**Background**

Factories and warehouses move parts on trains of carts, towed by stand-up tow tractors. Our customers want an autonomous tugger vehicle that runs these routes alone, and that a driver can still board and steer by hand. We expect to build 100 a year. Like most makers of industrial trucks, we have our own sheet-metal, tube, welding, painting and machine shops, and suppliers for castings, forgings, mouldings, extrusions, gears, electronics and drive parts.

**Goals**

- Tow a 5,000 kg train on level floors at 2.4 m/s or more, and hold it on a 2 % slope.
- Carry 227 kg on board, as driver or goods.
- Work an eight-hour shift without charging.
- Let go of the train with nobody present.
- Let a driver board from either side, with a step of 300 mm at most.
- Let staff push a dead vehicle clear.

**Constraints**

- Length with hitch 2,100 mm, width 850 mm, height 1,700 mm at most, for aisles and doors.
- Turn within an outer radius of 1,500 mm.
- Mass without load 700 kg at most, for goods lifts.
- Cart drawbars have DIN 74054 eyes, 40 mm bore and 100 mm across, centred 206 mm above the floor.
- Indoor use at 5 to 40 °C on sealed concrete. Tyres must not mark it, and static charge must drain.
- Empty pallets, 144 mm high, stand in the aisles. Running slowly into one must not harm the safety sensors.
- Driverless operation to ISO 3691-4.

**Design reasoning**

**What the train asks of the tug**

Train, tug and load weigh 5,000 + 570 + 227 = 5,797 kg. At 2 % rolling resistance that takes 5,797 × 9.81 × 0.02 = 1,137 N. A 2 % slope pulls equally hard. The tyres grip with about 2,100 N, an estimate still to be tested. That is also the hardest push if the front wheels stall against a step.

**Pulling and turning in a short body**

1. **The rear wheels drive.** A driven, steered front wheel is compact, but the train's pull of 981 N (2 % of its weight) at 206 mm height takes 981 × 206 / 960 = 211 N off the front and puts it on the rear. The battery stands almost over the rear axle and adds grip.

2. **One central fork steers, 85° each way.** Two separate front wheels with the inner one at 45° would put the turning centre at least 960 mm off the centreline. The nose, 1,326 mm ahead of the rear axle, would then sweep over 1,630 mm. At 85° the centre lies 84 mm off, and the nose sweeps 1,334 mm.

3. **The fork sets the wheelbase.** Its twin tyres sweep a 243 mm radius. That leaves 32 mm to the bulkhead and 11 mm to the guard's ribs. Behind the bulkhead come a 378 mm driver's well and the rear tyres, which gives 960 mm between axles. The rear tyres stand inside the side plates and come out through the arches.

**Drive and brakes**

4. **One 4.3 kW motor drives a 24.1:1 transaxle with differential.** Two wheel motors would need two inverters and two parking brakes. The axle gives 310 N m steadily, or 310 / 0.205 = 1,512 N. At 3,000 rpm the tug runs 2.67 m/s. Peak torque gives 3,415 N, more than the tyres pass, so the inverter must limit it.

5. **A spring-applied brake on the motor holds the train.** It gives 16 × 24.1 / 0.205 = 1,880 N, below the tyres' grip. A locking handle on the back wall releases it without power. The pedal works hydraulic drums on the rear wheels: 400 N × 165 / 35 on a 19 mm piston makes 6.7 MPa.

**Steering by motor and by hand**

6. **A 124-tooth gear on the stem meshes with two 20-tooth pinions,** one for the motor and one for the steering wheel. With half the laden weight in front (3,900 N), friction 0.7 and a 40 mm mean scrub radius, turning at standstill takes 109 N m. The servo gives 1.27 × 20 × 6.2 = 157 N m before losses, and is rated 130 N m at the stem. The tooth force is then 130 / 0.124 / cos 20° = 1,116 N. The reducer's shaft bearings take 3,200 N.

7. **The stem is 42CrMo4 in two taper roller bearings.** A 2,100 N stall at axle height acts 240 mm below the 35 mm seat: 504 N m, or 120 MPa. Each front hub turns alone, so the tyres roll rather than scrub in a turn.

8. **Two universal joints and a sliding stub** join pinion and steering wheel, because a welded body won't hold both ends in line.

**A shift's energy**

9. **The battery is lithium iron phosphate, 48 V and 12.4 kWh.** At an estimated mean draw of 1.2 kW it lasts 10.3 h. Lead-acid for 9.6 kWh, used to 80 % at 35 Wh/kg, weighs 343 kg against 82 kg for these modules, and takes the tug to 831 kg. The case lid is 3 mm steel on five ribs, 12 mm thick, and carries goods. 2,230 N spread over it gives about 12 MPa in the ribs, and all of it at the middle of one rib 12 × 5 × 2 = 120 MPa. Ribs of 5 mm would see 250 MPa there, and S235 yields at 235 MPa.

**Letting go of the train**

10. **A 25 mm pin drops through two jaws,** 40 mm apart and flared to 54 mm. A throat seats the eye under the pin. At the drive's peak of 3,400 N the pin sees 3,400 × 40 / 4 = 34 N m, or 22 MPa. A self-locking actuator lifts it 61 mm, which clears the gap. A hand can lift it against its spring with the power off. An open hook would need the drawbar lifted out.

**Seeing and being stopped**

11. **The lidar stands on the cowl's peak,** 1,525 mm high. A mast clear of a standing driver's head would break the 1,700 mm limit. So a driver on board hides part of the rear view. Tall goods on the lid hide it too. The safety controller therefore stops a driverless tug that reverses with weight on the mat, and the computer doesn't reverse while the lidar gets a near echo from over the lid.

12. **The safety scanner sits low in the nose,** with its scan plane about 178 mm up. A steel wall from 85 to 150 mm meets a 144 mm pallet first and stays below that plane.

13. **A safety controller ramps the drive down before it applies the parking brake.** The steering stays powered for 15 s. Speed falls with steering angle: at 15° and 2.67 m/s the radius is 3.58 m, which gives 0.2 g. At what g the tug tips, with a driver or with goods on the lid, is still to be calculated.

**Making 100 a year**

- Body, bumper, battery case and hitch: mainly laser-cut and bent steel plate, welded. Plate is both frame and skin, whereas a tube frame needs covers as well. Stamping or casting a body would need large tools for 100 pieces. Tabs, bends and openings must suit flat blanks.
- Housing: 2 mm aluminium, light enough to lift off, which also sheds the electronics' heat.
- Stem, front axle, wheel shaft, steering gear and pinions: turned from quenched and tempered bar, teeth hobbed. The steering column is plain C45 bar. 
- Front hubs and brake drums: sand-cast ductile iron, turned all over.
- Gear bridge: aluminium plate with its bearing and pilot seats bored in one set-up.
- Light diffuser: printed in translucent resin.
- Bought: transaxle, motors, actuator, wheels, battery modules, sensors, controllers, lamps and switches.

**Cables and hoses**

The main leads are 35 mm². The harness runs from the rear bay through a duct under the floor and up the bulkhead, through grommets. Brake pipes come to the drums from inboard of the rear tyres. A steel cord trails on the floor, because non-marking tyres insulate.

**Assembly and service**

1. Weld and paint the body; fit grommets, lamps and the sensor guard.
2. Press both head bearing cups into the empty tube, then fit fork, gear and bumper.
3. Lower in the bridge with pinions, column and servo; fit bevel gearbox and wheel shaft.
4. Raise the complete axle from below; fit the rear wheels.
5. Fit pedals, dash, power panel and hitch.
6. Set the battery down 200 mm back, push it home, bolt it, plug it in and fit its lid.
7. Bolt in the sensor frame, fit the steering wheel, lower the housing over the frame, then fit screens, light and lidar.

To reach the power panel, the battery must be hoisted off. To reach the electronics, lidar, light and screens come off first, then the housing, with two leads unplugged through the screen openings. I accept both for a closed body.

**Check against the brief**

- Tow 5,000 kg: met by calculation, 1,512 N against 1,137 N. Grip to be tested.
- Speed: with a driver met by the drive, 2.67 m/s. Driverless missed: a full train that rolls easily needs 11 m to stop from 2.4 m/s, this scanner protects 5 m and common ones less than 10 m, so the safety controller allows 1.4 m/s. May it run that slowly, or can the carts have brakes?
- Hold on 2 %: met by calculation, 1,880 N against 1,137 N.
- 227 kg on board: to be load tested, in the well and at one spot on the lid, over a rib and between two. The lid's ribs take it by calculation, with 120 MPa at most; the sheet between them isn't calculated.
- Eight hours: 10.3 h estimated; to be tested, also at 5 °C, where the cells hold less.
- Release alone: actuator and sensors provided; to be tested with carts. A locked hitch is missed: the handle has no lock; only the spring and the pin's own weight hold it shut. It needs a self-closing catch that hand and actuator both release, or a knock could free the train. To be worked out are where the catch holds the pin, and how the lift arm in its 4 mm of slack, and the handle in some free travel of its own, release it before the pin rises.
- Boarding: met, 253 mm on to the mat against 300 mm, open on both sides.
- Pushing clear: brake release provided; effort to be tested.
- Size: met, 1,894 × 772 × 1,525 mm over screw heads, against 2,100 × 850 × 1,700 mm.
- Turning: met, 1,334 mm against 1,500 mm.
- Mass: met on the 570 kg design figure, against 700 kg; to be weighed.
- Drawbar eye: met, jaws centred at 206 mm.
- Heat: about 55 °C estimated in the electronics bay on a 40 °C day; to be tested. The rear bay, with inverter, converter and motor, has no estimate yet and needs one.
- Floor: non-marking tyres and static cord fitted; discharge to be tested.
- Pallets: the wall covers their height; strength to be tested. The scan plane passes over an empty pallet, so the lidar and the cameras must warn of one.
- ISO 3691-4: to be assessed. With the 1,500 N braking limit a full train with little rolling resistance needs about 14 m to stop from full speed on the level (5,797 × 2.67² / 2 / 1,500). The scanner can't cover that, so the driverless limit is 1.4 m/s: the train then stops in 3.8 m (5,797 × 1.4² / 2 / 1,500), and half a second allowed for reaction adds 0.7 m, which stays within 5 m. Down a 2 % slope only 1,500 − 1,137 = 363 N brakes it, so the tug slows to 0.5 m/s before the slope, by the computer's map or, with a driver, by a sign that must come with the tug and isn't in the model yet. It then stops in 8 s (5,797 × 0.5 / 363), while the steering still has power. The map, and the bar on reversing with tall goods on the lid, rest on the computer, which is no safety part; the assessment must judge both. No safety scanner looks to the rear, so one must be added before the tug reverses driverless.
- Hand steering at standstill without the motor's help takes 109 / 6.2 = 18 N m, about 100 N at the rim, plus the drag of the reducer and motor, as no clutch parts them from the gear. The whole effort must be measured before release.

The catch on the hitch, the rear scanner and driverless towing at 2.4 m/s are still to be worked out; the model that follows has none of them. No tug may go out to a customer until the catch and the rear scanner are in and the three driving limits (reversing with the rear view hidden, the scanner's reach, the slope) are set.

design.py (build123d, millimetres) builds the pieces and their assembly, and ends with product, the parts list, where each made piece names the folder of its shop programs. Its other words: bodies: what moves as one, the first standing still; joins: how the copies of a body hold; joints: a tree, each at 0 in the pose drawn; stops: copies that meet at the end of a range; couples: gears, screws, belts and cables; followers: pushed along until they touch; rolls: how it runs on the floor; springs: their two ends; cables: drawn only; order: each copy with the way it comes from, and how far; show: about six seconds of the product at work; along: threaded on before the wire is fixed; carries: the load of its use; yearly: how many are made in a year; spec: the ratings, loads, sizes and flows of such a product; drives: what moves each axis; tools: tool points with their payload; unit: two parts of one bought reducer or screw. Part 1 of 6:

FILE: design.py
"""Autonomous stand-up tugger. z is up, y points to the rear, x to the driver's left."""

import math
from functools import cache

from build123d import *


UP, DOWN, LEFT, RIGHT, BACK, AHEAD = (0, 0, 1), (0, 0, -1), (1, 0, 0), (-1, 0, 0), (0, 1, 0), (0, -1, 0)
SIDES = (1, -1)
ON_BASE = (Align.CENTER, Align.CENTER, Align.MIN)

# Stock, inside bend radii and ISO 273 clearance holes
SKIN, SHEET, PLATE, HEAVY, THICK = 2, 3, 5, 8, 12
BEND = {2: 3, 3: 3, 4: 5, 5: 5, 8: 10}
CLEAR = {3: 3.4, 4: 4.5, 5: 5.5, 6: 6.6, 8: 9, 10: 11, 12: 13.5}
CLINCH, STANDOFF_D = {4: (5.4, 7.9, 2), 5: (6.4, 8.7, 2), 6: (8.7, 11, 4)}, 4.2  # clinch nuts: shank, body, height
POST_THREAD = 16  # depth of small blind threads
PANEL_THREAD, PANEL_HOLE = 22, 22.4  # IEC 60947-5-1 control station hole
FRAME_HOLE, GROMMET_HOLE, WAY_HOLE, LEAD_HOLE = 44, 50, 24, 14  # plugged leads pass the 24 ways

# Body
HALF_WIDTH = 381
INSIDE = HALF_WIDTH - PLATE
LENGTH, REAR_Y = 1651, 305
TIP_Y = REAR_Y - LENGTH
BAY_Y = REAR_Y - THICK
SILL_Z, FLOOR_Z, DECK_Z, SKIRT_Z = 100, 245, 635, 150
ARCH_Z, ARCH_FRONT, ARCH_REAR, ARCH_FOOT = 425, -235, 135, 214
WELL_FRONT, WELL_REAR, POST_Y = -700, -322, -283
WALL_LEAN = (POST_Y - WELL_REAR) / (DECK_Z - FLOOR_Z)
WALL_KNEE_Z, RECESS_Y, RECESS_Z, WALL_TOP = 650, -228, 735, 990
DECK_LENGTH, DECK_FRONT = 457, -262  # the length is what lies behind the backrest
HATCH_HALF, HATCH_FRONT, HATCH_REAR = 195, -200, 268
HOUSE_X = 205  # inner face of a wheelhouse wall
BAND_TOP, BAND_BOTTOM, BAND_CHIN = 670, 455, 422
BAND_SEAM, CORNER_Y, NOSE_Y, NOSE_HALF = -1040, -1105, -1250, 165
LEDGE_Y = -802
POCKET_Y, POCKET_X, POCKET_Z, POCKET_TOP, POCKET_FALL = -1098, 180, 494, 620, 17
HEADLAMP_X, HEADLAMP_Z, HEADLAMP, HEADLAMP_PITCH = 270, 550, (136, 80, 14), 120
REAR_LAMP_X, REAR_LAMP_Z, REAR_LAMP, REAR_LAMP_PITCH = 213, 506, (106, 84, 12), 90
SIGNAL_X, SIGNAL_Z, SIGNAL, SIGNAL_PITCH = 318, 478, (74, 226, 18), 206
REAR_LEAD, SIGNAL_LEAD_Z, HOUSE_WAYS_Y, HITCH_LEAD_Z, SENSOR_LEAD_Z, PIPE_Z = (182, 528), 523, (248, -205), 420, 130, 290
SOCKET_X, SOCKET_Z, SOCKET_THREAD = -330, 575, 36
WALL_VENTS, VENT_D = [*((-266, 508 + 21 * k) for k in range(5)), (-282, 499), (-288, 573), (-306, 539), (-306, 597)], 6
ISOLATOR_AT, ISOLATOR_BODY, ISOLATOR_NECK, ISOLATOR_PITCH, ISOLATOR_STUDS = (140, 560), (84, 70, 46), 46, 68, {"in": -20, "out": 20}
RELEASE_AT, RELEASE_ANGLE, RELEASE_REACH, RELEASE_LEVER = (95, 480), 30, 112, (26, 32)  # the parking brake's handle on the back wall, and its lever
DUCT_X, DUCT_Z, DUCT_WIDTH, DUCT_DEPTH = -175, 205, 80, 68
RISER_Y, DRAIN_GAP = -750, 1
HEAD_LEADS = {"left lamp": (HEADLAMP_X, -905), "right lamp": (-HEADLAMP_X, -905), "horn": (232, -880)}  # ways through the upper head plate
SCANNER_WAY = (270, -830)
STATIC_AT, STATIC_TRAIL = (60, 115), 100  # a steel cord drags on the floor, as the non-marking tyres insulate

# Backrest, measured along its lean
LEAN, KNEE, POST_DEPTH = 8, 441, 107
WINDOW_HALF, WINDOW_TOP, LEG_FOOT = 350, 228, 25
HOOP_TOP, HOOP_HALF, HOOP_TUBE, BACK_PLATE_HALF = 779, 212, (40, 20, 2), 198

# Cowl, console and housing
COWL_Y, RIM_BAR = -795, (30, 20)
SHOULDER_Z, NECK_HALF, NECK_Z, PEAK_Z = 1000, 110, 1276, 1357
HOUSING_FRONT, HOOD_Z, HOUSING_FOOT, BAND_SCREW_Z = -1020, 720, 636, 652
BAND_SCREW_Y, BAND_HOLE = (-865, -1065), 8
HOUSING_GAP, TAPE = 2, (3, 24)  # play all round the housing's foot, and the foam tape that fills it
HOUSING_HALF = INSIDE - HOUSING_GAP
SEAM_GAP, SEAM_SEAL = 4, (6, 9)  # between housing and cowl wall, and the foam strip that it squeezes by a third
HOUSING_REAR = COWL_Y - PLATE + SEAM_SEAL[1]
HOUSING_LUG, HOUSING_LUG_Z, HOUSING_LUG_ALONG, HOUSING_LUG_HOLE = (40, 50, 14), 940, 320, 10  # reach, foot and end of a lug
NECK_RIB_TOP, NECK_RIB_HOLE, CLIP_SCREW_X, CLIP_SCREW_Z, BOND_AT = 1348, (1220, 12), 242, (700, 805, 910, 1015), (209, 916)
CONSOLE_HALF, CONSOLE_TOP, CONSOLE_FOOT, CONSOLE_Y = 230, 1140, 564, -686
DASH_TOP, DASH_LIP, DASH_UNDER = (-755, 1045), (-668, 916), 877
DASH, DASH_OPENING, DASH_PITCH = (440, 118), (396, 84), (420, 90)
DASH_X = {"stop": 150, "mode": 95, "horn": 50, "reset": -5, "key": -62, "direction": -125, "lights": -168}
ROUND_CONTROLS, ROCKER_HOLE = ("stop", "mode", "horn", "reset", "key"), (21.4, 37)
SCREEN_ALONG, SCREEN, SCREEN_BODY, SCREEN_PITCH = 272, (204, 124), (166, 100, 24), (188, 100)
LIDAR_Y, LIDAR_Z, LIDAR_D, LIDAR_HEIGHT, LIDAR_BASE, LIDAR_PITCH = -915, 1440, 87, 85, (90, 8), 72
LIGHT_BASE, LIGHT_TOP, LIGHT_WALL, LIGHT_CORNER = (170, 196), (94, 94), 2.5, 10
GASKET, GASKET_GAP, GASKET_LAND = 5, 3.4, 6  # foam, squeezed by a third
LIGHT_BOARD, LIGHT_WINDOW, LIGHT_PITCH, BOARD_T, STANDOFF = (140, 164), 92, (116, 140), 1.6, 10
LIDAR_LEAD_Z, LIDAR_POST_D = 1334, 12
PORT_AT, PORT_PITCH, COWL_STOP, HORN_AT = (325, -738), 44, (-285, 900), (270, -755)
SPOT, SPOT_RISE, ANTENNA = (140, -1205), 84, (0, -1120)
SPOT_PIVOT, SPOT_TILT, SPOT_LUG, SPOT_YOKE = 22, 11, 18, 28  # the spot falls on the floor 4 m ahead
CAMERA_Z, CAMERA_HOLE, DEPTH_CAMERA_Z, DEPTH_CAMERA_PITCH = 1297, 22, 608, 164

# Sensor frame and what it carries
FRAME_T, FRAME_Y, FRAME_TOP, FRAME_TOE, FRAME_LIP = 4, -976, 1350, -1050, 1305
FRAME_HALF, FRAME_ARCH, FRAME_ARCH_Z, FRAME_NECK = 340, 190, 770, 98
FRAME_RIB, FRAME_RIB_DEPTH = ((265, 605), (85, 1325)), 32
BOARD, BOARD_PITCH, BOARD_AT = (160, 100), (150, 90), (70, 850)
FRAME_WAYS, COWL_WINDOW = ((0, 990), (0, 1245)), (-190, 190, 912, 990)
FAN_AT, FAN, FAN_PITCH = (-150, 860), 80, 71.5

# Bumper, guard and scanner
BUMPER_REAR, BUMPER_STEP, BUMPER_CORNER, BUMPER_END = -712, -768, -1135, 60
BUMPER_BOTTOM, BUMPER_TOP, BUMPER_RAIL, BUMPER_LAP = 150, 275, 335, 240
GUARD_HALF, GUARD_SHOULDER, GUARD_TOP, GUARD_CROWN, GUARD_DEPTH = 141, 582, 631, 104, 35
SKID_Z, SKID_HALF, VISOR_Z = 85, 100, 235
SCANNER_Y, SCANNER_PITCH, SCANNER_LEAD_Y, GUARD_LEAD_Z, COVER_SCREW = -1298, (70, 30), -1272, 535, (112, 370)
SKID_CORNER, SKID_TOP, SKID_SCREW_Y, SKID_SCREW_Z = 40, 150, -1276, (102, 133)  # the scanner's guard ends above a 144 pallet and under the scan plane
AIM_GAP, AIM_POINTS = 3, ((40, 28), (-40, 28), (0, -30))  # the scanner stands on three jack screws
GUARD_RIB_X, GUARD_RIB_DEPTH, GUARD_RIB_Z = 44, 20, (90, 415)
STRUT_X, STRUT_FOOT, STRUT_EYE, STRUT_R, STRUT_HOLE, STRUT_LUG = 162, 55, (-1060, 440), 18, 14, 110

# Wheels: 4.80-8 tyres on rims with four bolts on 101.6
WHEEL_R, TYRE_WIDTH, BEAD_R, DISC, BOLT_CIRCLE, PILOT = 205, 120, 101.5, 5, 101.6, 70
AXLE_Y, REAR_TRACK, FRONT_TRACK, STEM_Y = -20, 616, 186, -980  # the rear tyres come out through their arches
HUB_FLANGE = 18

# Transaxle, measured from the middle of the axle
MODULE = 2
INPUT_TEETH, LAY_TEETH, LAY_PINION_TEETH, RING_TEETH = 14, 66, 18, 92
MOTOR_RISE = 32
CASE_X, CASE_WALL, TUBE_D, TUBE_END = (-150, -80), 8, 60, 255
MOTOR_LENGTH, MOTOR_FLANGE, MOTOR_CIRCLE, PARK_LENGTH, PARK_CIRCLE = 210, 12, 196, 48, 112
PAD_RISE, SADDLE_X, SADDLE_LENGTH, AXLE_BOLT_X, AXLE_BOLT_SPAN = 45, (170, 241), 136, (182, 228), 104
SADDLE_BEAM_X = 199  # inner edge of a saddle where it runs on to the back wall and the rear plate
BACKPLATE_CIRCLE, DRUM_D, DRUM_RIM, DRUM_END, DRUM_MOUTH, HALF_SHAFT_D, HALF_SHAFT_END = 94, 160, 87, 330, 260, 30, 360
DRUM_SEAT, DRUM_TAPER = 31.4, 8  # a taper of 1 in 8, and its diameter at the middle of the key
AXLE_BEARING, WHEEL_LEAD_X = (35, 72, 17), 239

# Fork and steering
STEER_RANGE, STOP_RADIUS, STOP_BLOCK = 85, 90, (40, 25, 33)
STOP_PIN_D, STOP_PIN_LENGTH, STOP_PIN_FIT, AXLE_FIT = 16, 40, 0.03, 0.06
COLUMN_ROOM = 5  # the column's stub slides so far each way in the bevel gearbox
JOINT, JOINT_PIN, JOINT_PIN_Z = (28, 60, 16), 5, 9  # DIN 808 universal joint: outside, length, and how far a shaft goes in
COLUMN_HOUSING, COLUMN_FLANGE, COLUMN_CIRCLE, COLUMN_COLLAR, COLUMN_SHIM = (44, 50), (62, 6), 53, (22, 4), 1.5
HEAD_PLATE_Z, HEAD_PLATE_FRONT, HEAD_WINDOW = (492, 572), -1080, (215, 325, -930, -810)
HEAD_D, HEAD_BORE, HEAD_BOTTOM, HEAD_TOP = 90, 64, 440, 614
TAPER_BEARING, TAPER_CUP, TAPER_CONE = (35, 72, 18.25), 15, 17  # 30207
LOWER_CONE_Z, GEAR_Z, GEAR_WIDTH = 450, 617, 25
STEM_D, STEM_FOOT, STEM_NECK, STEM_TOP, STUB_D, SHANK_D, CONE_FILLET = 60, 170, 245, 698, 12, 45, 1.5
V_RING, CARRIER_FLANGE, CARRIER_STEP = (70, 9), (86, 6), 5  # seat and fitted height of a V-ring VA-70, and its carrier
HUB_BEARING, HUB_BEARING_X, SPINDLE_D, SPINDLE_END = (30, 55, 13), (35, 97), 36, 140  # 6006
HUB_BORE, HUB_RIM, HUB_BALL, SPACER, FILLET = 49, 64, 7, (37, 31), 1
GEAR_TEETH, PINION_TEETH, PINION_WIDTH, PINION_BORE, BACKLASH = 124, 20, 30, 14, 0.15
BRIDGE_Z, BRIDGE_POSTS, BRIDGE_MARGIN, POST_D = 654, ((-155, 155), (-25, 145)), 25, 22
COLUMN_BEARING, COLUMN_D, PILOT_SEAT, BRIDGE_HOLE = (17, 35, 10), 20, 10.5, 10  # 6003: two carry the column's pinion, a third slides on the stem and centres the bridge
GEAR_GUARD, GEAR_GUARD_SCREWS = (140, -138, -32), ((100, -41), (-100, -41))  # half width, front and rear, from the stem
GEARMOTOR_PILOT, GEARMOTOR_CIRCLE, ENCODER_PITCH = 60, 75, 72
REDUCER_FLANGE, REDUCER_NOSE, REDUCER_SHAFT = (70, 8), 19, (16, 28)  # the size 70 frame for pinion drives: its shaft ends 48 from the flange
REDUCER_LENGTH, REDUCER_RATIO, SERVO_SIZE, SERVO_FLANGE, SERVO_CIRCLE, SERVO_LENGTH = 100, 20, 62, 8, 70, 125
BEVEL_BOX, BEVEL_NECK, BEVEL_PITCH, SHAFT_D, HELM_COLLAR = 72, 60, 52, 20, 28
HELM_Y, HELM_Z, HELM_R, HELM_GRIP, HELM_SEAT = -695, 1285, 170, 13, (-745, -718)
STEM_THREAD, SPINDLE_THREAD, HELM_THREADS = (643.5, 653.5), 111, ((-40, -58), (120, 138))
GEAR_WINDOW, GEAR_WINDOW_CIRCLE = 46, 140
KEYS = {"gear": (10, 8, 32, 5), "drum": (8, 7, 36, 4), "wheel": (6, 6, 20, 3.5), "small": (5, 5, 25, 3)}  # DIN 6885: width, height, length and depth of the seat in the shaft
WASHERS = {6: (6.4, 12, 1.6), 8: (8.4, 16, 1.6), 10: (10.5, 20, 2), 20: (21, 37, 3)}  # ISO 7089: bore, outside, thickness
HELM_WASHER, SEAM_WASHER = (13, 30, 6), (6.4, 17, 3)  # DIN 7349
PRESS, SLIDE, BEARING_FIT, END_WASHER = 0.02, 0.04, 0.01, 3

# Brake pedal, 4.8 to 1, and accelerator
PEDAL_X, PEDAL_PAD, PEDAL_REACH, PEDAL_TRAVEL = 160, (130, 90), 165, 22
PIVOT_Y, PIVOT_Z, PIVOT_D, PIVOT_HOLE, PIVOT_PLAY, CRANK, CRANK_R, CRANK_NECK = -480, 205, 10, 10.3, 0.5, 35, 14, 20
PEDAL_SEAT, PAD_PITCH, PEDAL_SLOT, CLIP_Z = 40, 20, (-189, -138), THICK + 2 * PLATE + 3 * PIVOT_PLAY
CYLINDER_Y, CYLINDER_LENGTH, CYLINDER_NOSE, CYLINDER_PORTS, MASTER_PITCH, BRACKET = -419, 70, 24, {"in": 24, "out": 56}, 56, (84, 154)
PISTON_D, PISTON_Z, PISTON_STROKE, PUSH_ROD_D, PUSH_ROD_HEAD, PISTON_SOCKET = 19, (10, 34), 14, 10, 6, 23
FREE_PLAY, PUSH_ROD_SPIGOT, PUSH_ROD_THREAD, PUSH_ROD_HOLE = 1, 12, 15, (3, 4)  # play between rod and piston; a pin spanner holds the rod by its hole
TAPPET_HEAD, TAPPET_ROOM, TAPPET_NUT = 5.3, 3, 4  # the M8 screw that sets the free play, 3 each way, and its lock nut
RESERVOIR_AT, RESERVOIR_PITCH, HOSE_WAY = (-300, -745), 60, (215, 218)  # high above the wheel cylinders, on the right ledge
SPRING_D, SPRING_WIRE, SPRING_COILS, SPRING_FREE = 22, 2, 6, 58
TREADLE_Y, TREADLE, TREADLE_RISE, TREADLE_TRAVEL, TREADLE_BASE, TREADLE_PITCH = -582, (70, 100, 14), 12, 15, 4, 104  # width, toe and heel
MAT, MAT_Y = (724, 210, 8), -450

# Power panel
PANEL_Z, PANEL, PANEL_Y, PANEL_PITCH, LEDGE_WIDTH = 460, (384, 282), 121, (356, 240), 40

# Battery
BATTERY_HALF, BATTERY_TOP, BATTERY_END_TOP, EYE_Z, EYE_D = 368, 935, 950, 957, 28
BATTERY_LENGTH, EYE_SPREAD, LID_LIP = 520, 142, 30
BATTERY_Y = REAR_Y - BATTERY_LENGTH / 2
LID_PLAY, LID_RIB, LID_RIBS, LID_RIB_PITCH, LID_SCREW_Y = 3, 25, 5, 150, 130
LID_LEDGE, LEDGE_PLAY, LID_SEAL, LID_SEAL_GAP = 18, 1, 2, 1.6  # rubber strip, squeezed by a fifth
TUB_HALF = BATTERY_LENGTH / 2 - SHEET - LID_PLAY
CELL, CELLS, MODULE_END, MODULE_FOOT = (68, 174, 207), 8, 20, 25
MODULE_X, MODULE_Y, MODULE_PITCH = -25, 95, (610, 120)
RAIL_X, RAIL_LENGTH, HOLD_DOWN, BMS_X, BMS_PITCH = ((-357, -307), (237, 357)), 470, (656, 430), 318, 270
PLUG_X, PLUG_Z, PLUG, PLUG_NOSE, PLUG_GAP, PLUG_GRIP = 90, 165, (100, 70, 36), (60, 36, 20), 7, (124, 6)  # on the front of the case, in the backrest's recess
PLUG_WINDOW, LEAD_SLOT_Y, LEAD_SLOT = (140, 848, 690), -232, (124, 36)  # width, top and foot of its window in the back wall; its leads' slot in the deck

# Hitch
HITCH_HALF, HITCH_TOP, HITCH_REAR, HITCH_PLATE = 80, 398, 545, (232, 555)
DRAWBAR_Z, JAW_GAP, MOUTH_Y, PIN_Y, PIN_D, PIN_LIFT = 206, 40, 430, 490, 25, 65
UPPER_JAW, FLARE, FLARE_ANGLE, FIT_UP = 20, 7, 12, 0.1  # the mouth opens to 54
EYE_SEAT, THROAT_HALF = 51, 60  # the throat seats a DIN 74054 drawbar eye, 40 bore and 100 across, under the pin
GUIDE_Y, GUIDE_D, GUIDE_LENGTH, GUIDE_FIT, SLEEVE, SLEEVE_Z, BUSH_LENGTH = 449, 25, 160, 0.05, (36, 28, 60), 254, 20
EYE_SENSOR_D, SENSOR_THREAD, SENSOR_TAIL, EYE_SENSOR_Y, LUG_PLAY = 18, 11.5, 26, 456, 0.2
PIN_SENSOR, PIN_SENSOR_GAP, SENSOR_TAB_Z, SENSOR_TAB_HALF = (18, 40), 2.5, 144, 20  # the switch is screwed to its gap and locked; it is sure to 6.5
ARM_Z, ACTUATOR_Y, ACTUATOR_Z, ACTUATOR_EYE_Z, ACTUATOR_EYE, ACTUATOR_MOTOR = 262, 408, 341, 468, 20, 36
ARM_TOP, PIN_COLLAR, PIN_NECK, PIN_HAND_LIFT, PIN_PLAY = ARM_Z + THICK, (38, 5), 26, 66, 1
PIN_SEAT, PIN_POINT, ARM_SLACK = 30, 6, 4  # shut, the pin stands on the upper jaw and the arm lies so far under its collar
PIN_COLLAR_Z, ACTUATOR_PISTON = ARM_TOP + ARM_SLACK, (ACTUATOR_Z + 26, ACTUATOR_Z + 41)
PIN_SHOULDER = HITCH_TOP - SHEET - PIN_HAND_LIFT
PIN_THREAD, HANDLE_THREAD = (PIN_SHOULDER + 3, PIN_SHOULDER + 20), 26
PIN_SPRING_D, PIN_SPRING_COILS, PIN_SPRING_FREE = 32, 12, 176  # 32 N shut, 63 N lifted
HOOD_HALF, HOOD_TOP, HOOD_REAR = 50, 492, 435
HANDLE_Z, HANDLE, HANDLE_ROD, HANDLE_BEND, HANDLE_STEM = 420, (90, 48), 10, 14, 20

# Bought electrical parts
STUD, CONTROL_DEPTH, HOOD_STUD, TACHO_HEIGHT, ENCODER_HEIGHT, SCANNER_HEIGHT = 10, 32, 16, 16, 28, 125
MOTOR_STUDS, CELL_POLE = (75, 110, 145), 60
BMS_STUDS = {"fuse": -105, "pilot": -80, "front cells": -55, "minus": -30, "plus": 30, "rear cells": 55, "minus out": 80, "charge": 105}
FINNED = {"Inverter": 70, "Converter": 45, "Computer": 110}  # width of the cooling fins
TERMINALS = {
    "Inverter": {"U": (-75, -55), "V": (-40, -55), "W": (-5, -55), "plus": (80, -55), "minus": (80, -20), "bus": (-90, -20), "battery": (-58, -20), "torque off": (-25, -20), "encoder": (10, -20),
                 "pedal": (45, -20), "key": (37, -55), "precharge": (58, -55), "accelerator": (-95, -55)},
    "Contactor": {"out": (-18, -10), "in": (18, -10), "coil": (20, 18)},
    "Hitch relay": {"coil": (-12, 0), "contacts": (18, 0)},
    "Main fuse": {"in": (-30, 0), "out": (30, 0)},
    "Fuse block": {"plus": (-50, -13), "steering": (-30, -13), "24 V": (-10, -13), "lamps": (10, -13), "left": (30, -13), "stop": (50, -13),
                   "minus": (-50, 13), "to converter": (-30, 13), "from converter": (-10, 13), "hitch": (10, 13), "right": (30, 13), "precharge": (50, 13)},
    "Battery socket": {"plus": (-39, 0), "pilot": (-13, 0), "minus": (13, 0), "charge": (39, 0)},
    "Converter": {"in": (70, -22), "out": (70, 22)},
    "Computer": {"24 V": (-110, -62), "bus": (-80, -62), "network": (10, -62), "inertial": (35, -62), "antenna": (75, -62)},
    "Steering drive": {"48 V": (-45, -25), "encoder": (0, -25), "motor": (45, -25), "bus in": (-45, 25), "torque off": (0, 25), "bus out": (45, 25)},
    "Safety controller": {"contactor": (-60, -32), "left wheel": (-36, -32), "right wheel": (-12, -32), "24 V": (12, -32), "reset": (36, -32), "cowl stop": (60, -32),
                          "bus in": (-60, 0), "traction off": (-36, 0), "brake": (-12, 0), "hitch pin": (12, 0), "hitch enable": (36, 0), "bus out": (60, 0),
                          "steering off": (-60, 32), "scanner": (-36, 32), "mat": (-12, 32), "dash stop": (24, 32), "mode": (48, 32)},
    "Supply block": {"in": (-44, 0), "safety": (-22, 0), "board": (0, 0), "switch": (22, 0), "computer": (44, 0)},
    "Ethernet switch": {"24 V": (-45, -15), "depth camera": (-15, -15), "computer": (15, -15), "port": (45, -15), "left screen": (-45, 15), "camera": (-15, 15), "lidar": (15, 15), "right screen": (45, 15)},
    "Inertial unit": {"out": (0, 0)},
    "Spot socket": {"in": (10, 0), "out": (-10, 0)},
    "Antenna socket": {"in": (-10, 0), "out": (10, 0)},
    "Camera": {"lens": (0, 0)},
}
SOCKETS = {  # Micro-Fit sockets of the interface board: place along its lower (-1) or upper (1) edge, and pins
    "right headlamp": (-62, -1, 2), "fan": (-49, -1, 2), "horn": (-36, -1, 2), "rear": (-18, -1, 10), "bus in": (15, -1, 4), "bus out": (31, -1, 4), "spot": (48, -1, 2), "left headlamp": (62, -1, 2),
    "dash": (-58, 1, 8), "24 V": (-30, 1, 4), "light": (20, 1, 2),
}
SOCKET_PEGS, PEG_INSET = {2: [0], 4: [0], 8: [-2.35, 2.35], 10: [-3.85, 3.85]}, 4.7
LIGHT_SOCKET = (38, 72)
CHARGE, POWER, SUPPLY = 14, 11, 8  # 2 x 10 mm2 with an interlock pair; 35 mm2 single core or 2 x 6 mm2; 2 x 4 mm2 or multicore
DATA, SIGNAL_LEAD, WIRE = 6, 5, 3  # 10 mm2 single core, six cores or Ethernet and CAN; screened pairs; switch and sensor leads
BUNDLE = {  # each lead's place in the harness under the floor, and its diameter
    "steering": (-11, 0, SUPPLY), "24 V": (0, 0, SUPPLY), "coil": (11, 0, DATA), "lamps": (6, -10, SUPPLY), "bus": (-6, -10, DATA),
    "left wheel": (16, 10, SIGNAL_LEAD), "right wheel": (-16, 10, SIGNAL_LEAD), "mat": (0, 14, WIRE), "key": (0, -15.5, WIRE),
    "traction off": (-16, -10, SIGNAL_LEAD), "brake": (16, -10, SIGNAL_LEAD), "hitch pin": (-6, 10, WIRE), "accelerator": (6, 10, SIGNAL_LEAD), "hitch enable": (18.5, 0, WIRE),
}


# ---------------------------------------------------------------- drawing aids
def side_view(x):
    return Plane.YZ.offset(x)


def front_view(y):
    return Plane.XZ.offset(-y)


def plan_view(z):
    return Plane.XY.offset(z)


def at(x, y, z, way=UP):
    """A place whose z axis points that way, and whose y axis points up where it can."""
    across = Vector(UP).cross(Vector(way))
    return Plane((x, y, z), x_dir=across if across.length > 1e-6 else LEFT, z_dir=way).location


def polar(r, angle):
    return r * math.cos(math.radians(angle)), r * math.sin(math.radians(angle))


def corners_of(pitch):
    return [(sx * pitch[0] / 2, sy * pitch[1] / 2) for sx in SIDES for sy in SIDES]


def pair_of(pitch):
    return [(s * pitch / 2, 0) for s in SIDES]


def circle_of(d, count=4, start=45):
    return [polar(d / 2, start + k * 360 / count) for k in range(count)]


def over(place, points, z=0):
    """Screw places on a piece, heads toward its +z."""
    return [place * Pos(x, y, z) for x, y in points]


def under(place, points, depth):
    """Screw places behind the plate that a piece stands on."""
    return [place * Pos(x, y, -depth) * Rot(180, 0, 0) for x, y in points]


def both(half):
    """Half an outline and its mirror image."""
    return [*half, *((-c[0], *c[1:]) for c in reversed(half))]


def shifted(points, by):
    """A chain of straight lines moved to its left."""
    points = [Vector(*p) for p in points]
    normals = [Vector(UP).cross(b - a).normalized() for a, b in zip(points, points[1:])]
    return [tuple(p + (m + n) * (by / (1 + m.dot(n))))[:2] for p, m, n in zip(points, normals[:1] + normals, normals + normals[-1:])]


class Outline(BaseSketchObject):
    """A polygon; a corner (x, y, r) is rounded."""

    def __init__(self, *corners, mode=Mode.ADD):
        points, bends = [Vector(*c[:2]) for c in corners], []
        for corner, before, here, after in zip(corners, points[-1:] + points, points, points[1:] + points):
            u, v, r = (before - here).normalized(), (after - here).normalized(), sum(corner[2:])
            half = math.radians(u.get_angle(v)) / 2
            bends.append((here + u * (r / math.tan(half)), here + (u + v).normalized() * (r / math.sin(half) - r), here + v * (r / math.tan(half))) if r else (here,))
        edges = [Edge.make_three_point_arc(*b) for b in bends if len(b) == 3]
        edges += [Edge.make_line(a[-1], b[0]) for a, b in zip(bends, bends[1:] + bends) if (a[-1] - b[0]).length > 1e-6]
        super().__init__(Face(Wire.combine(edges)[0]), mode=mode)


class Folded(Outline):
    """The section of a bent sheet: one face follows the points, and the metal lies to their left."""

    def __init__(self, points, t):
        lefts = [(Vector(*b) - Vector(*a)).cross(Vector(*c) - Vector(*b)).Z > 0 for a, b, c in zip(points, points[1:], points[2:])]
        near = [0, *(BEND[t] + t * left for left in lefts), 0]
        far = [0, *(BEND[t] + t * (not left) for left in lefts), 0]
        super().__init__(*((*p, r) for p, r in zip(points, near)), *reversed([(*p, r) for p, r in zip(shifted(points, t), far)]))


class Panel(Outline):
    """A rectangle between two pairs of edges."""

    def __init__(self, u0, u1, v0, v1, r=0, mode=Mode.ADD):
        super().__init__((u0, v0, r), (u1, v0, r), (u1, v1, r), (u0, v1, r), mode=mode)


class Teeth(BaseSketchObject):
    """An involute spur gear of 20 degrees, with a tooth on +x."""

    def __init__(self, count):
        pitch = MODULE * count / 2
        base, root, tip = pitch * math.cos(math.radians(20)), pitch - 1.25 * MODULE, pitch + MODULE
        involute = lambda r: math.tan(a := math.acos(min(base / r, 1))) - a
        half = lambda r: math.degrees((math.pi * MODULE - BACKLASH) / (4 * pitch) + involute(pitch) - involute(r))
        start, edges = max(base, root + 0.8), []
        foot = half(start) + math.degrees(0.78 / root)
        for k in range(count):
            middle = k * 360 / count
            for s in SIDES:
                edges.append(Edge.make_three_point_arc(*(polar(r, middle + s * half(r)) for r in (start, (start + tip) / 2, tip))))
                edges.append(Edge.make_three_point_arc(polar(start, middle + s * half(start)), polar(root + 0.3, middle + s * (foot - math.degrees(0.52 / root))), polar(root, middle + s * foot)))
            edges.append(Edge.make_line(polar(tip, middle - half(tip)), polar(tip, middle + half(tip))))
            edges.append(Edge.make_line(polar(root, middle + foot), polar(root, middle + 360 / count - foot)))
        super().__init__(Face(Wire.combine(edges)[0]))


def stepped(start, *steps, edge=0.5):
    """Half the section of a shaft from steps (diameter, end, fillet there), with its ends and shoulders chamfered and a taper between two fits."""
    corners, z, root = [(0, start)], start, []
    for (before, *_), (d, end, *radius), (after, *_) in zip([(0,), *steps], steps, [*steps[1:], (0,)]):
        corners += [(d / 2 - edge, z), (d / 2, z + edge)] if d - before > 2 * edge else [(d / 2, z + 3 * (abs(d - before) < 0.1), *root)]
        corners += [(d / 2, end - edge), (d / 2 - edge, end)] if d - after > 2 * edge else [(d / 2, end, *radius)]
        z, root = end, radius
    return [*corners, (0, z)]


def holes(places, d, depth=THICK + 1):
    with Locations(*places):
        Hole(d / 2, depth)


def boss(d, z0, z1, points=((0, 0),), mode=Mode.ADD):
    with Locations(*((x, y, z0) for x, y in points)):
        Cylinder(d / 2, z1 - z0, align=ON_BASE, mode=mode)


def bore(d, z0, z1, points=((0, 0),)):
    boss(d, z0, z1, points, Mode.SUBTRACT)


def block(x0, x1, y0, y1, z0, z1, mode=Mode.ADD):
    with Locations(((x0 + x1) / 2, (y0 + y1) / 2, (z0 + z1) / 2)):
        Box(abs(x1 - x0), abs(y1 - y0), abs(z1 - z0), mode=mode)


def key_seat(kind, d, z, s=1):
    """A closed keyway on the +x side of a shaft, or on its -x side."""
    width, height, length, depth = KEYS[kind]
    extrude(side_view(s * (d / 2 - depth)) * Pos(0, z) * slot_face(width, length), height, dir=(s, 0, 0), mode=Mode.SUBTRACT)


def slot_face(width, length):
    with BuildSketch(mode=Mode.PRIVATE) as slot:
        SlotOverall(length, width, rotation=90)
    return slot.sketch.face()


def keyway_top(kind, d):
    return d / 2 + KEYS[kind][1] - KEYS[kind][3] + 0.3


def keyway(kind, d, z0, z1, s=1):
    half = (KEYS[kind][0] + SLIDE) / 2
    block(0, s * keyway_top(kind, d), -half, half, z0, z1, Mode.SUBTRACT)


def keyed_bore(kind, d, z0, z1):
    """A bore with its keyway on the +x side."""
    bore(d, z0, z1)
    keyway(kind, d, z0, z1)


def ease(d, z, way, size):
    """The chamfer at the mouth of a bore, which clears the fillet of its shaft."""
    with Locations(at(0, 0, z, way)):
        Cone(d / 2 + size, d / 2, size, align=ON_BASE, mode=Mode.SUBTRACT)


def key_at(place, kind, d, z):
    return place * at(d / 2 - KEYS[kind][3], 0, z, LEFT)


# ---------------------------------------------------------------- lines and places that the pieces share
def wall_y(z):
    return POST_Y + (z - DECK_Z) * WALL_LEAN


def on_wall(x, z):
    """A place on the driver's side of the back wall."""
    return at(x, wall_y(z), z, (0, -1, WALL_LEAN))


def drum_seat(z):
    """A point of the taper that carries a brake drum."""
    return (DRUM_SEAT + (DRUM_KEY_Z - z) / DRUM_TAPER) / 2, z


def pressed(y, z):
    """Where a point of the released brake pedal lies when it is pressed, from its pivot."""
    return tuple(Vector(y, z).rotate(Axis.Z, PEDAL_TRAVEL))[:2]


def cheek(s):
    """The middle of a slanted face of the nose, at floor level."""
    return at(s * (HALF_WIDTH + NOSE_HALF) / 2, (CORNER_Y + NOSE_Y) / 2, 0, (s * (CORNER_Y - NOSE_Y), NOSE_HALF - HALF_WIDTH, 0))


def shoulder(s, along):
    """A place on a sloping shoulder of the housing."""
    run, rise = polar(along, SLOPE)
    return at(s * (HOUSING_HALF - run), (HOUSING_FRONT + COWL_Y) / 2, SHOULDER_Z + rise, (s * rise, 0, run))


def housing_lug(s, x, z, angle):
    """The place of a lug's screw on the front of the cowl wall; its x axis points to the housing's skin."""
    return at(s * x, COWL_Y - PLATE, z, AHEAD) * Rot(0, 0, 90 + s * (angle - 90))


def member(a, b, y, s=1):
    """The place of a sawn bar that runs from a to b in a front view."""
    return Plane((s * a[0], y, a[1]), x_dir=(s * (b[0] - a[0]), 0, b[1] - a[1]), z_dir=(0, s, 0)).location


AXLE = Pos(0, AXLE_Y, WHEEL_R)
STEM = Pos(0, STEM_Y, 0)
BACKREST = Pos(0, POST_Y, DECK_Z) * Rot(-LEAN, 0, 0)
BATTERY = Pos(0, BATTERY_Y, DECK_Z)
PEDAL = Pos(PEDAL_X, PIVOT_Y, PIVOT_Z) * Rot(-PEDAL_TRAVEL, 0, 0)
ACCELERATOR = Pos(DUCT_X, TREADLE_Y, FLOOR_Z)
TREADLE_PIVOT = ACCELERATOR * Pos(0, 0, TREADLE_BASE + TREADLE_RISE) * Rot(-TREADLE_TRAVEL, 0, 0)
LIDAR = Pos(0, LIDAR_Y, 0)

BAND_LINE = both([(-HALF_WIDTH, BAND_SEAM), (-HALF_WIDTH, CORNER_Y), (-NOSE_HALF, NOSE_Y)])
BAND_INSIDE = shifted(BAND_LINE, PLATE)
SKIRT_LINE = [(-HOUSING_HALF, HOUSING_FRONT), *shifted(BAND_INSIDE, HOUSING_GAP)[1:-1], (HOUSING_HALF, HOUSING_FRONT)]
CHEEK_LENGTH = math.dist(BAND_LINE[1], BAND_LINE[2])
HOUSING_LINE = [(HOUSING_HALF, HOUSING_FOOT), (HOUSING_HALF, SHOULDER_Z), (NECK_HALF, NECK_Z), (NECK_HALF, PEAK_Z)]
SLOPE = math.degrees(math.atan2(NECK_Z - SHOULDER_Z, HOUSING_HALF - NECK_HALF))
SEAM_LINE = [(HOUSING_HALF, BAND_TOP), *HOUSING_LINE[1:], (0, PEAK_Z)]
COWL_LINE = shifted(SEAM_LINE, SKIN + SEAM_GAP)[:-1]
RIM_Y = COWL_Y + RIM_BAR[0]
RIM_FOOT, RIM_KNEE = shifted(COWL_LINE, RIM_BAR[1] / 2)[:2]
RIM_END = (CONSOLE_HALF, RIM_KNEE[1] + (RIM_KNEE[0] - CONSOLE_HALF) * math.tan(math.radians(SLOPE)))
CONSOLE_LINE = [(CONSOLE_Y, CONSOLE_FOOT), (CONSOLE_Y, DASH_UNDER), DASH_LIP, DASH_TOP, (RIM_Y, CONSOLE_TOP), (COWL_Y, CONSOLE_TOP)]
HOOP_SLOPE = math.degrees(math.atan2(HOOP_TOP - KNEE, HALF_WIDTH - HOOP_HALF))
HOOP_FOOT = (HALF_WIDTH - HOOP_TUBE[1] / 2 / math.sin(math.radians(HOOP_SLOPE)), KNEE)
HOOP_CORNER = shifted([(HALF_WIDTH, KNEE), (HOOP_HALF, HOOP_TOP), (0, HOOP_TOP)], HOOP_TUBE[1] / 2)[1]
HOOP_Y = POST_DEPTH - HOOP_TUBE[0] / 2
HOOP_CUTS = (math.dist(HOOP_FOOT, HOOP_CORNER), HOOP_SLOPE - 90, HOOP_SLOPE / 2)  # length, and the mitre at each end
HOOP_BAR_CUTS = (2 * HOOP_CORNER[0], -HOOP_SLOPE / 2, HOOP_SLOPE / 2)
RIM_POST_CUTS = (math.dist(RIM_FOOT, RIM_KNEE), 0, (90 - SLOPE) / 2)
RIM_RAFTER_CUTS = (math.dist(RIM_KNEE, RIM_END), (SLOPE - 90) / 2, SLOPE)

DASH_FACE = Plane((0, *((a + b) / 2 for a, b in zip(DASH_TOP, DASH_LIP))), x_dir=LEFT, z_dir=(0, DASH_TOP[1] - DASH_LIP[1], DASH_LIP[0] - DASH_TOP[0])).location
CONTROLS = {name: DASH_FACE * Pos(x, 0, SHEET) for name, x in DASH_X.items()}
STOP_BUTTONS = [CONTROLS["stop"], at(COWL_STOP[0], COWL_Y, COWL_STOP[1], BACK)]
CHARGE_SOCKET, ISOLATOR, RELEASE = on_wall(SOCKET_X, SOCKET_Z), on_wall(*ISOLATOR_AT), on_wall(*RELEASE_AT)
PANEL_NUTS = [*(under(CONTROLS[n], [(0, 0)], SHEET)[0] for n in ROUND_CONTROLS), *under(STOP_BUTTONS[1], [(0, 0)], PLATE), *under(RELEASE, [(0, 0)], PLATE)]
HEADLAMPS = [at(s * HEADLAMP_X, POCKET_Y, HEADLAMP_Z, AHEAD) for s in SIDES]
REAR_LAMPS = [at(s * REAR_LAMP_X, REAR_Y, REAR_LAMP_Z, BACK) for s in SIDES]
SIGNAL_LAMPS = [at(s * SIGNAL_X, REAR_Y, SIGNAL_Z, BACK) * Rot(0, 0, 90) for s in SIDES]
SCREENS = [shoulder(s, SCREEN_ALONG) for s in SIDES]
DEPTH_CAMERA = at(0, NOSE_Y - PLATE, DEPTH_CAMERA_Z, AHEAD)
SERVICE_PORT = at(*PORT_AT, BAND_TOP)
SCANNER = at(0, SCANNER_Y, SKID_Z + AIM_GAP)
SHOULDER_LUG = (shoulder(1, HOUSING_LUG_ALONG) * Pos(0, 0, -SKIN - HOUSING_LUG[0])).position
HOUSING_LUGS = [housing_lug(s, *lug) for s in SIDES for lug in ((HOUSING_HALF - SKIN - HOUSING_LUG[0], HOUSING_LUG_Z, 0), (SHOULDER_LUG.X, SHOULDER_LUG.Z, 90 - SLOPE))]
FAN_PLACE = at(FAN_AT[0], COWL_Y - PLATE, FAN_AT[1], AHEAD)
HOOD_FITTINGS = [at(*SPOT, HOOD_Z), at(*ANTENNA, HOOD_Z)]
SPOT_HINGE = HOOD_FITTINGS[0] * Pos(0, 0, SPOT_PIVOT)
RESERVOIR = at(*RESERVOIR_AT, BAND_TOP)
WALL_BUSHES = [at(DUCT_X, WELL_FRONT - PLATE, DUCT_Z, AHEAD), *under(on_wall(DUCT_X, DUCT_Z), [(0, 0)], PLATE), at(0, NOSE_Y, GUARD_LEAD_Z, BACK)]
HEAD_BUSHES = [at(DUCT_X, RISER_Y, HEAD_PLATE_Z[0], DOWN), at(DUCT_X, RISER_Y, HEAD_PLATE_Z[1] + HEAVY)]
HOUSE_WAYS = [*zip(HOUSE_WAYS_Y, (SIGNAL_LEAD_Z, SOCKET_Z)), (AXLE_Y, PIPE_Z)]
PIPE_BUSH, VISOR_BUSH, LIDAR_BUSH = under(on_wall(PEDAL_X, DUCT_Z), [(0, 0)], PLATE)[0], at(0, SCANNER_LEAD_Y, VISOR_Z, DOWN), at(0, COWL_Y, LIDAR_LEAD_Z, BACK)
WAY_BUSHES = [*(at(s * HOUSE_X, y, z, (-s, 0, 0)) for s in SIDES for y, z in HOUSE_WAYS), PIPE_BUSH, VISOR_BUSH]
HOSE_BUSH = at(HOSE_WAY[0], WELL_FRONT - PLATE, HOSE_WAY[1], AHEAD)
HEAD_TOP_FACE = HEAD_PLATE_Z[1] + HEAVY
HEAD_LEAD_BUSHES = [*(at(*point, HEAD_TOP_FACE) for point in (*HEAD_LEADS.values(), RESERVOIR_AT)), at(*RESERVOIR_AT, HEAD_PLATE_Z[0], DOWN)]
SCANNER_BUSH = at(*SCANNER_WAY, HEAD_TOP_FACE)
FRAME_BUSHES = [*(at(x, FRAME_Y + FRAME_T, z, BACK) for x, z in FRAME_WAYS), at(0, LIDAR_Y, FRAME_TOP)]
CRANK_SWING, CRANK_DROP = polar(CRANK, 90 - PEDAL_TRAVEL / 2)
MASTER = at(PEDAL_X, CYLINDER_Y + HEAVY, PIVOT_Z - CRANK_DROP, BACK)
TAPPET_Z = PIVOT_Y - CRANK_SWING + CRANK_R - CYLINDER_Y - HEAVY + TAPPET_HEAD
PUSH_ROD_FACE = TAPPET_Z + TAPPET_ROOM + TAPPET_NUT
SPRING_SEAT = MASTER * Pos(0, 0, PUSH_ROD_FACE + PUSH_ROD_HEAD)
SPRING_LENGTH = round(CYLINDER_Y - SPRING_SEAT.position.Y, 2)
PIVOT = at(PEDAL_X - THICK / 2 - PIVOT_PLAY - PLATE, PIVOT_Y, PIVOT_Z, LEFT)

# Running gear
REAR_ENDS = [AXLE * at(0, 0, 0, way) for way in (LEFT, RIGHT)]
FRONT_ENDS = [STEM * at(0, 0, WHEEL_R, way) for way in (LEFT, RIGHT)]
REAR_FACE, FRONT_FACE = (REAR_TRACK - DISC) / 2, (FRONT_TRACK - DISC) / 2
DRUM_SHOULDER = REAR_FACE - HUB_FLANGE
DRUM_KEY_Z = (DRUM_SHOULDER + DRUM_END) / 2 - 0.75
WHEELS = [end * Pos(0, 0, track / 2) for ends, track in ((REAR_ENDS, REAR_TRACK), (FRONT_ENDS, FRONT_TRACK)) for end in ends]
LAY_REACH = MODULE * (RING_TEETH + LAY_PINION_TEETH) / 2
MOTOR_REACH = LAY_REACH + MODULE * (LAY_TEETH + INPUT_TEETH) / 2
LAY_AT, MOTOR_AT = polar(LAY_REACH, 180 - MOTOR_RISE), polar(MOTOR_REACH, 180 - MOTOR_RISE)
LAY = REAR_ENDS[0] * Pos(*LAY_AT)
MOTOR = REAR_ENDS[0] * Pos(*MOTOR_AT, CASE_X[1])
PARK = MOTOR * Pos(0, 0, MOTOR_LENGTH)
TACHO = PARK * Pos(0, 0, PARK_LENGTH)
SADDLE_Z = WHEEL_R + PAD_RISE
SADDLE_HOLES = [(x, s * AXLE_BOLT_SPAN / 2) for x in AXLE_BOLT_X for s in SIDES]
SADDLES = [Pos(0, AXLE_Y, SADDLE_Z) * Rot(0, 0, turn) for turn in (0, 180)]

# Steering
MESH = MODULE * (GEAR_TEETH + PINION_TEETH) / 2
STEER_RATIO = GEAR_TEETH / PINION_TEETH
MOTOR_ANGLE = 15 * 360 / GEAR_TEETH
GEARMOTOR_AT = polar(MESH, MOTOR_ANGLE)
BRIDGE_TOP = BRIDGE_Z + THICK
PINION_TOP = BRIDGE_TOP - REDUCER_NOSE - 1
PINION_Z = PINION_TOP - PINION_WIDTH
COLUMN = STEM * Pos(0, MESH) * Rot(0, 0, 90 + 180 / PINION_TEETH)
GEARMOTOR = STEM * Pos(*GEARMOTOR_AT, BRIDGE_TOP)
SERVO = GEARMOTOR * Pos(0, 0, REDUCER_LENGTH)
MOTOR_PINION = STEM * Pos(*GEARMOTOR_AT) * Rot(0, 0, MOTOR_ANGLE + 180 / PINION_TEETH)
PINIONS = [COLUMN, MOTOR_PINION]
POSTS = [(x, y) for x in BRIDGE_POSTS[0] for y in BRIDGE_POSTS[1]]
BEVEL = at(0, STEM_Y + MESH, HELM_Z, BACK)
COLUMN_NECK, COLUMN_TOP = HELM_Z - BEVEL_NECK - 1, HELM_Z - 31
COLUMN_KEY_Z = (PINION_TOP - REDUCER_SHAFT[1] / 2, (COLUMN_NECK + COLUMN_TOP) / 2)
COLUMN_HOUSING_Z = (BRIDGE_Z - COLUMN_FLANGE[1], BRIDGE_Z - COLUMN_FLANGE[1] + COLUMN_HOUSING[1])
JOINT_Z = (COLUMN_HOUSING_Z[1] + COLUMN_COLLAR[1], COLUMN_NECK - COLUMN_ROOM)  # outer end of each universal joint
COLUMN_Z = (JOINT_Z[0] + JOINT[1], JOINT_Z[1] - JOINT[1])  # shoulders of the column between them
JOINTS = [COLUMN * at(0, 0, z, way) for z, way in zip(JOINT_Z, (UP, DOWN))]
JOINT_PINS_Z = (JOINT_Z[0] + JOINT_PIN_Z, COLUMN_Z[0] - JOINT_PIN_Z, COLUMN_Z[1] + JOINT_PIN_Z, JOINT_Z[1] - JOINT_PIN_Z)
CARRIER_Z = (HEAD_BOTTOM - V_RING[1] - CARRIER_FLANGE[1], HEAD_BOTTOM - V_RING[1], LOWER_CONE_Z - CARRIER_STEP)  # foot, flange and step of the seal's carrier
HELM_SEAT_Z = [y - STEM_Y - MESH for y in HELM_SEAT]
HELM_KEY_Z = (0, sum(HELM_SEAT_Z) / 2 - 0.5)
GEAR_KEY_Z = GEAR_Z + GEAR_WIDTH / 2 - 0.5
STOP_BLOCK_Y = STEM_Y + STOP_PIN_D / 2 - STOP_RADIUS * math.cos(math.radians(STEER_RANGE + 3))
GEAR_WINDOWS = circle_of(GEAR_WINDOW_CIRCLE, 6, 0)
HEAD_SEATS = (LOWER_CONE_Z + TAPER_BEARING[2], GEAR_Z - TAPER_BEARING[2])
HUB_SEATS = (HUB_BEARING_X[0] + HUB_BEARING[2], HUB_BEARING_X[1] - 0.5)
HUB_ENDS = (HUB_BEARING_X[0] - 2, HUB_BEARING_X[1] + HUB_BEARING[2] + 2)
CONES = [STEM * at(0, 0, LOWER_CONE_Z), STEM * at(0, 0, GEAR_Z, DOWN)]

# Bought electrical units, screwed on from behind their plate: place, size, screw points.
on_panel = lambda x, y: at(x, y, PANEL_Z + PLATE)
behind_frame = lambda x, z: at(x, FRAME_Y + FRAME_T, z, BACK)
in_battery = lambda x, z: BATTERY * at(x, SHEET - TUB_HALF, z, BACK)
BATTERY_UNITS = {
    "Main fuse": (in_battery(195, 218), (90, 36, 33), pair_of(70)),
    "Battery socket": (in_battery(PLUG_X, PLUG_Z), (108, 70, 33), pair_of(80)),
}
PANEL_UNITS = {
    "Inverter": (on_panel(-55, 65), (210, 150, 70), corners_of((180, 120))),
    "Contactor": (on_panel(112, 20), (70, 56, 80), pair_of(50)),
    "Fuse block": (on_panel(122, 145), (126, 50, 32), pair_of(70)),
    "Hitch relay": (on_panel(128, 85), (70, 36, 40), pair_of(50)),
    "Converter": (on_panel(-65, 205), (190, 90, 48), corners_of((160, 70))),
}
FRAME_UNITS = {
    "Computer": (behind_frame(-195, 880), (250, 170, 76), corners_of((210, 130))),
    "Steering drive": (behind_frame(255, 850), (130, 100, 42), [(0, 35), (0, -35)]),
    "Safety controller": (behind_frame(125, 1030), (144, 100, 42), pair_of(110)),
    "Supply block": (behind_frame(120, 940), (116, 40, 30), pair_of(80)),
    "Ethernet switch": (behind_frame(-115, 1070), (120, 70, 30), pair_of(90)),
    "Inertial unit": (behind_frame(0, 1185), (56, 44, 22), pair_of(40)),
    "Spot socket": (behind_frame(100, 1135), (44, 24, 16), pair_of(30)),
    "Antenna socket": (behind_frame(-100, 1135), (44, 24, 16), pair_of(30)),
    "Camera": (at(0, FRAME_Y, CAMERA_Z, AHEAD), (44, 32, 24), pair_of(30)),
}
UNITS = BATTERY_UNITS | PANEL_UNITS | FRAME_UNITS
BATTERY_PLUG = under(UNITS["Battery socket"][0], [(0, 0)], SHEET + PLUG_GAP)[0]
INTERFACE = at(BOARD_AT[0], FRAME_Y, BOARD_AT[1], AHEAD) * Pos(0, 0, STANDOFF - FRAME_T)
LIGHT = LIDAR * Pos(0, 0, PEAK_Z - SKIN + STANDOFF)
LIDAR_POSTS = corners_of((LIDAR_PITCH, LIDAR_PITCH))
RAIL_TOP = SHEET + THICK

MODULES = [BATTERY * Pos(MODULE_X, 0, RAIL_TOP) * Rot(0, 0, turn) * Pos(0, MODULE_Y) for turn in (0, 180)]  # head to tail, so that a short link puts them in series
BMS = BATTERY * Pos(BMS_X, 0, RAIL_TOP) * Rot(0, 0, 90)
LID_UNDER, LEDGE_X = BATTERY_TOP - DECK_Z - SHEET, BATTERY_HALF - PLATE - LID_LEDGE
LID_HOLES = [(LEDGE_X + 8, s * LID_SCREW_Y) for s in SIDES]
LEDGES = [BATTERY * Pos(0, 0, LID_UNDER - LID_SEAL_GAP) * Rot(0, 0, turn) for turn in (0, 180)]
HITCH_Y = REAR_Y + HEAVY
JAW_Z = (DRAWBAR_Z - JAW_GAP / 2 - THICK, DRAWBAR_Z + JAW_GAP / 2)
JAW_REAR, JAW_HALF = HITCH_REAR - SHEET, HITCH_HALF - PLATE - FIT_UP
FLARE_Y = JAW_REAR - FLARE / math.tan(math.radians(FLARE_ANGLE))
HITCH_SENSORS = [at(0, EYE_SENSOR_Y, JAW_Z[0]), at(0, PIN_Y, JAW_Z[0] - PIN_POINT - PIN_SENSOR_GAP)]
PIN_SPRING_Z = (PIN_COLLAR_Z + PIN_COLLAR[1], HITCH_TOP - SHEET)
PIN_SPRING_LENGTH = PIN_SPRING_Z[1] - PIN_SPRING_Z[0]

# Screws and nuts: each place is the middle of the face that bears, with z pointing away from the work
LAMP_SEAT = 6
BAND_WASHERS = [*(at(s * HALF_WIDTH, y, BAND_SCREW_Z, (s, 0, 0)) for y in BAND_SCREW_Y for s in SIDES), *(cheek(s) * Pos(0, BAND_SCREW_Z) for s in SIDES), at(0, NOSE_Y, BAND_SCREW_Z, AHEAD)]
BAND_SCREWS = [place * Pos(0, 0, WASHERS[6][2]) for place in BAND_WASHERS]
BAND_NUTS = [under(place, [(0, 0)], PLATE + HOUSING_GAP + SKIN)[0] for place in BAND_WASHERS]
CLIP_SCREWS = [at(s * CLIP_SCREW_X, COWL_Y, z, BACK) for s in SIDES for z in CLIP_SCREW_Z]  # they hold the harness clips
BOND_SCREW = at(BOND_AT[0], HOUSING_FRONT, BOND_AT[1], AHEAD)  # the housing's bonding point
STATIC_SCREW = at(STATIC_AT[0], BAY_Y, STATIC_AT[1], AHEAD)  # it holds the static cord's lug
COVER_SCREWS = [at(s * COVER_SCREW[0], NOSE_Y - PLATE - GUARD_DEPTH, COVER_SCREW[1], AHEAD) for s in SIDES]  # they hold the clips of the scanner's lead
COVER_NUTS = [*under(BOND_SCREW, [(0, 0)], SKIN), *(under(place, [(0, 0)], SHEET)[0] for place in COVER_SCREWS)]
BUMPER_SCREWS = [at(s * HALF_WIDTH, (BUMPER_REAR + BUMPER_STEP) / 2, z, (s, 0, 0)) for s in SIDES for z in (140, 210)]
GUARD_BOLTS = [at(s * 122, NOSE_Y - PLATE, z, AHEAD) for s in SIDES for z in (175, 220)]
GUARD_SCREWS = [at(s * 100, NOSE_Y + PLATE, z, BACK) for s in SIDES for z in (450, 545)]
GUARD_NUTS = [under(place, [(0, 0)], 2 * PLATE)[0] for place in GUARD_SCREWS]
SCANNER_SCREWS, AIM_SCREWS = (under(SCANNER, points, AIM_GAP + PLATE) for points in (corners_of(SCANNER_PITCH), AIM_POINTS))
SKID_SCREWS = [at(s * SKID_HALF, SKID_SCREW_Y, z, (s, 0, 0)) for s in SIDES for z in SKID_SCREW_Z]
STRUT_WASHERS = [at(s * (STRUT_X + HEAVY), *STRUT_EYE, (s, 0, 0)) for s in SIDES]
STRUT_BOLTS = [place * Pos(0, 0, WASHERS[10][2]) for place in STRUT_WASHERS]
SEAM_WASHERS = [under(lug, [(0, 0)], PLATE)[0] for lug in HOUSING_LUGS]
SEAM_SCREWS, SEAM_NUTS = [place * Pos(0, 0, SEAM_WASHER[2]) for place in SEAM_WASHERS], [lug * Pos(0, 0, FRAME_T) for lug in HOUSING_LUGS]
SPOT_BOLT, SPOT_NUT = (SPOT_HINGE * at(s * SPOT_YOKE / 2, 0, 0, (s, 0, 0)) for s in SIDES)
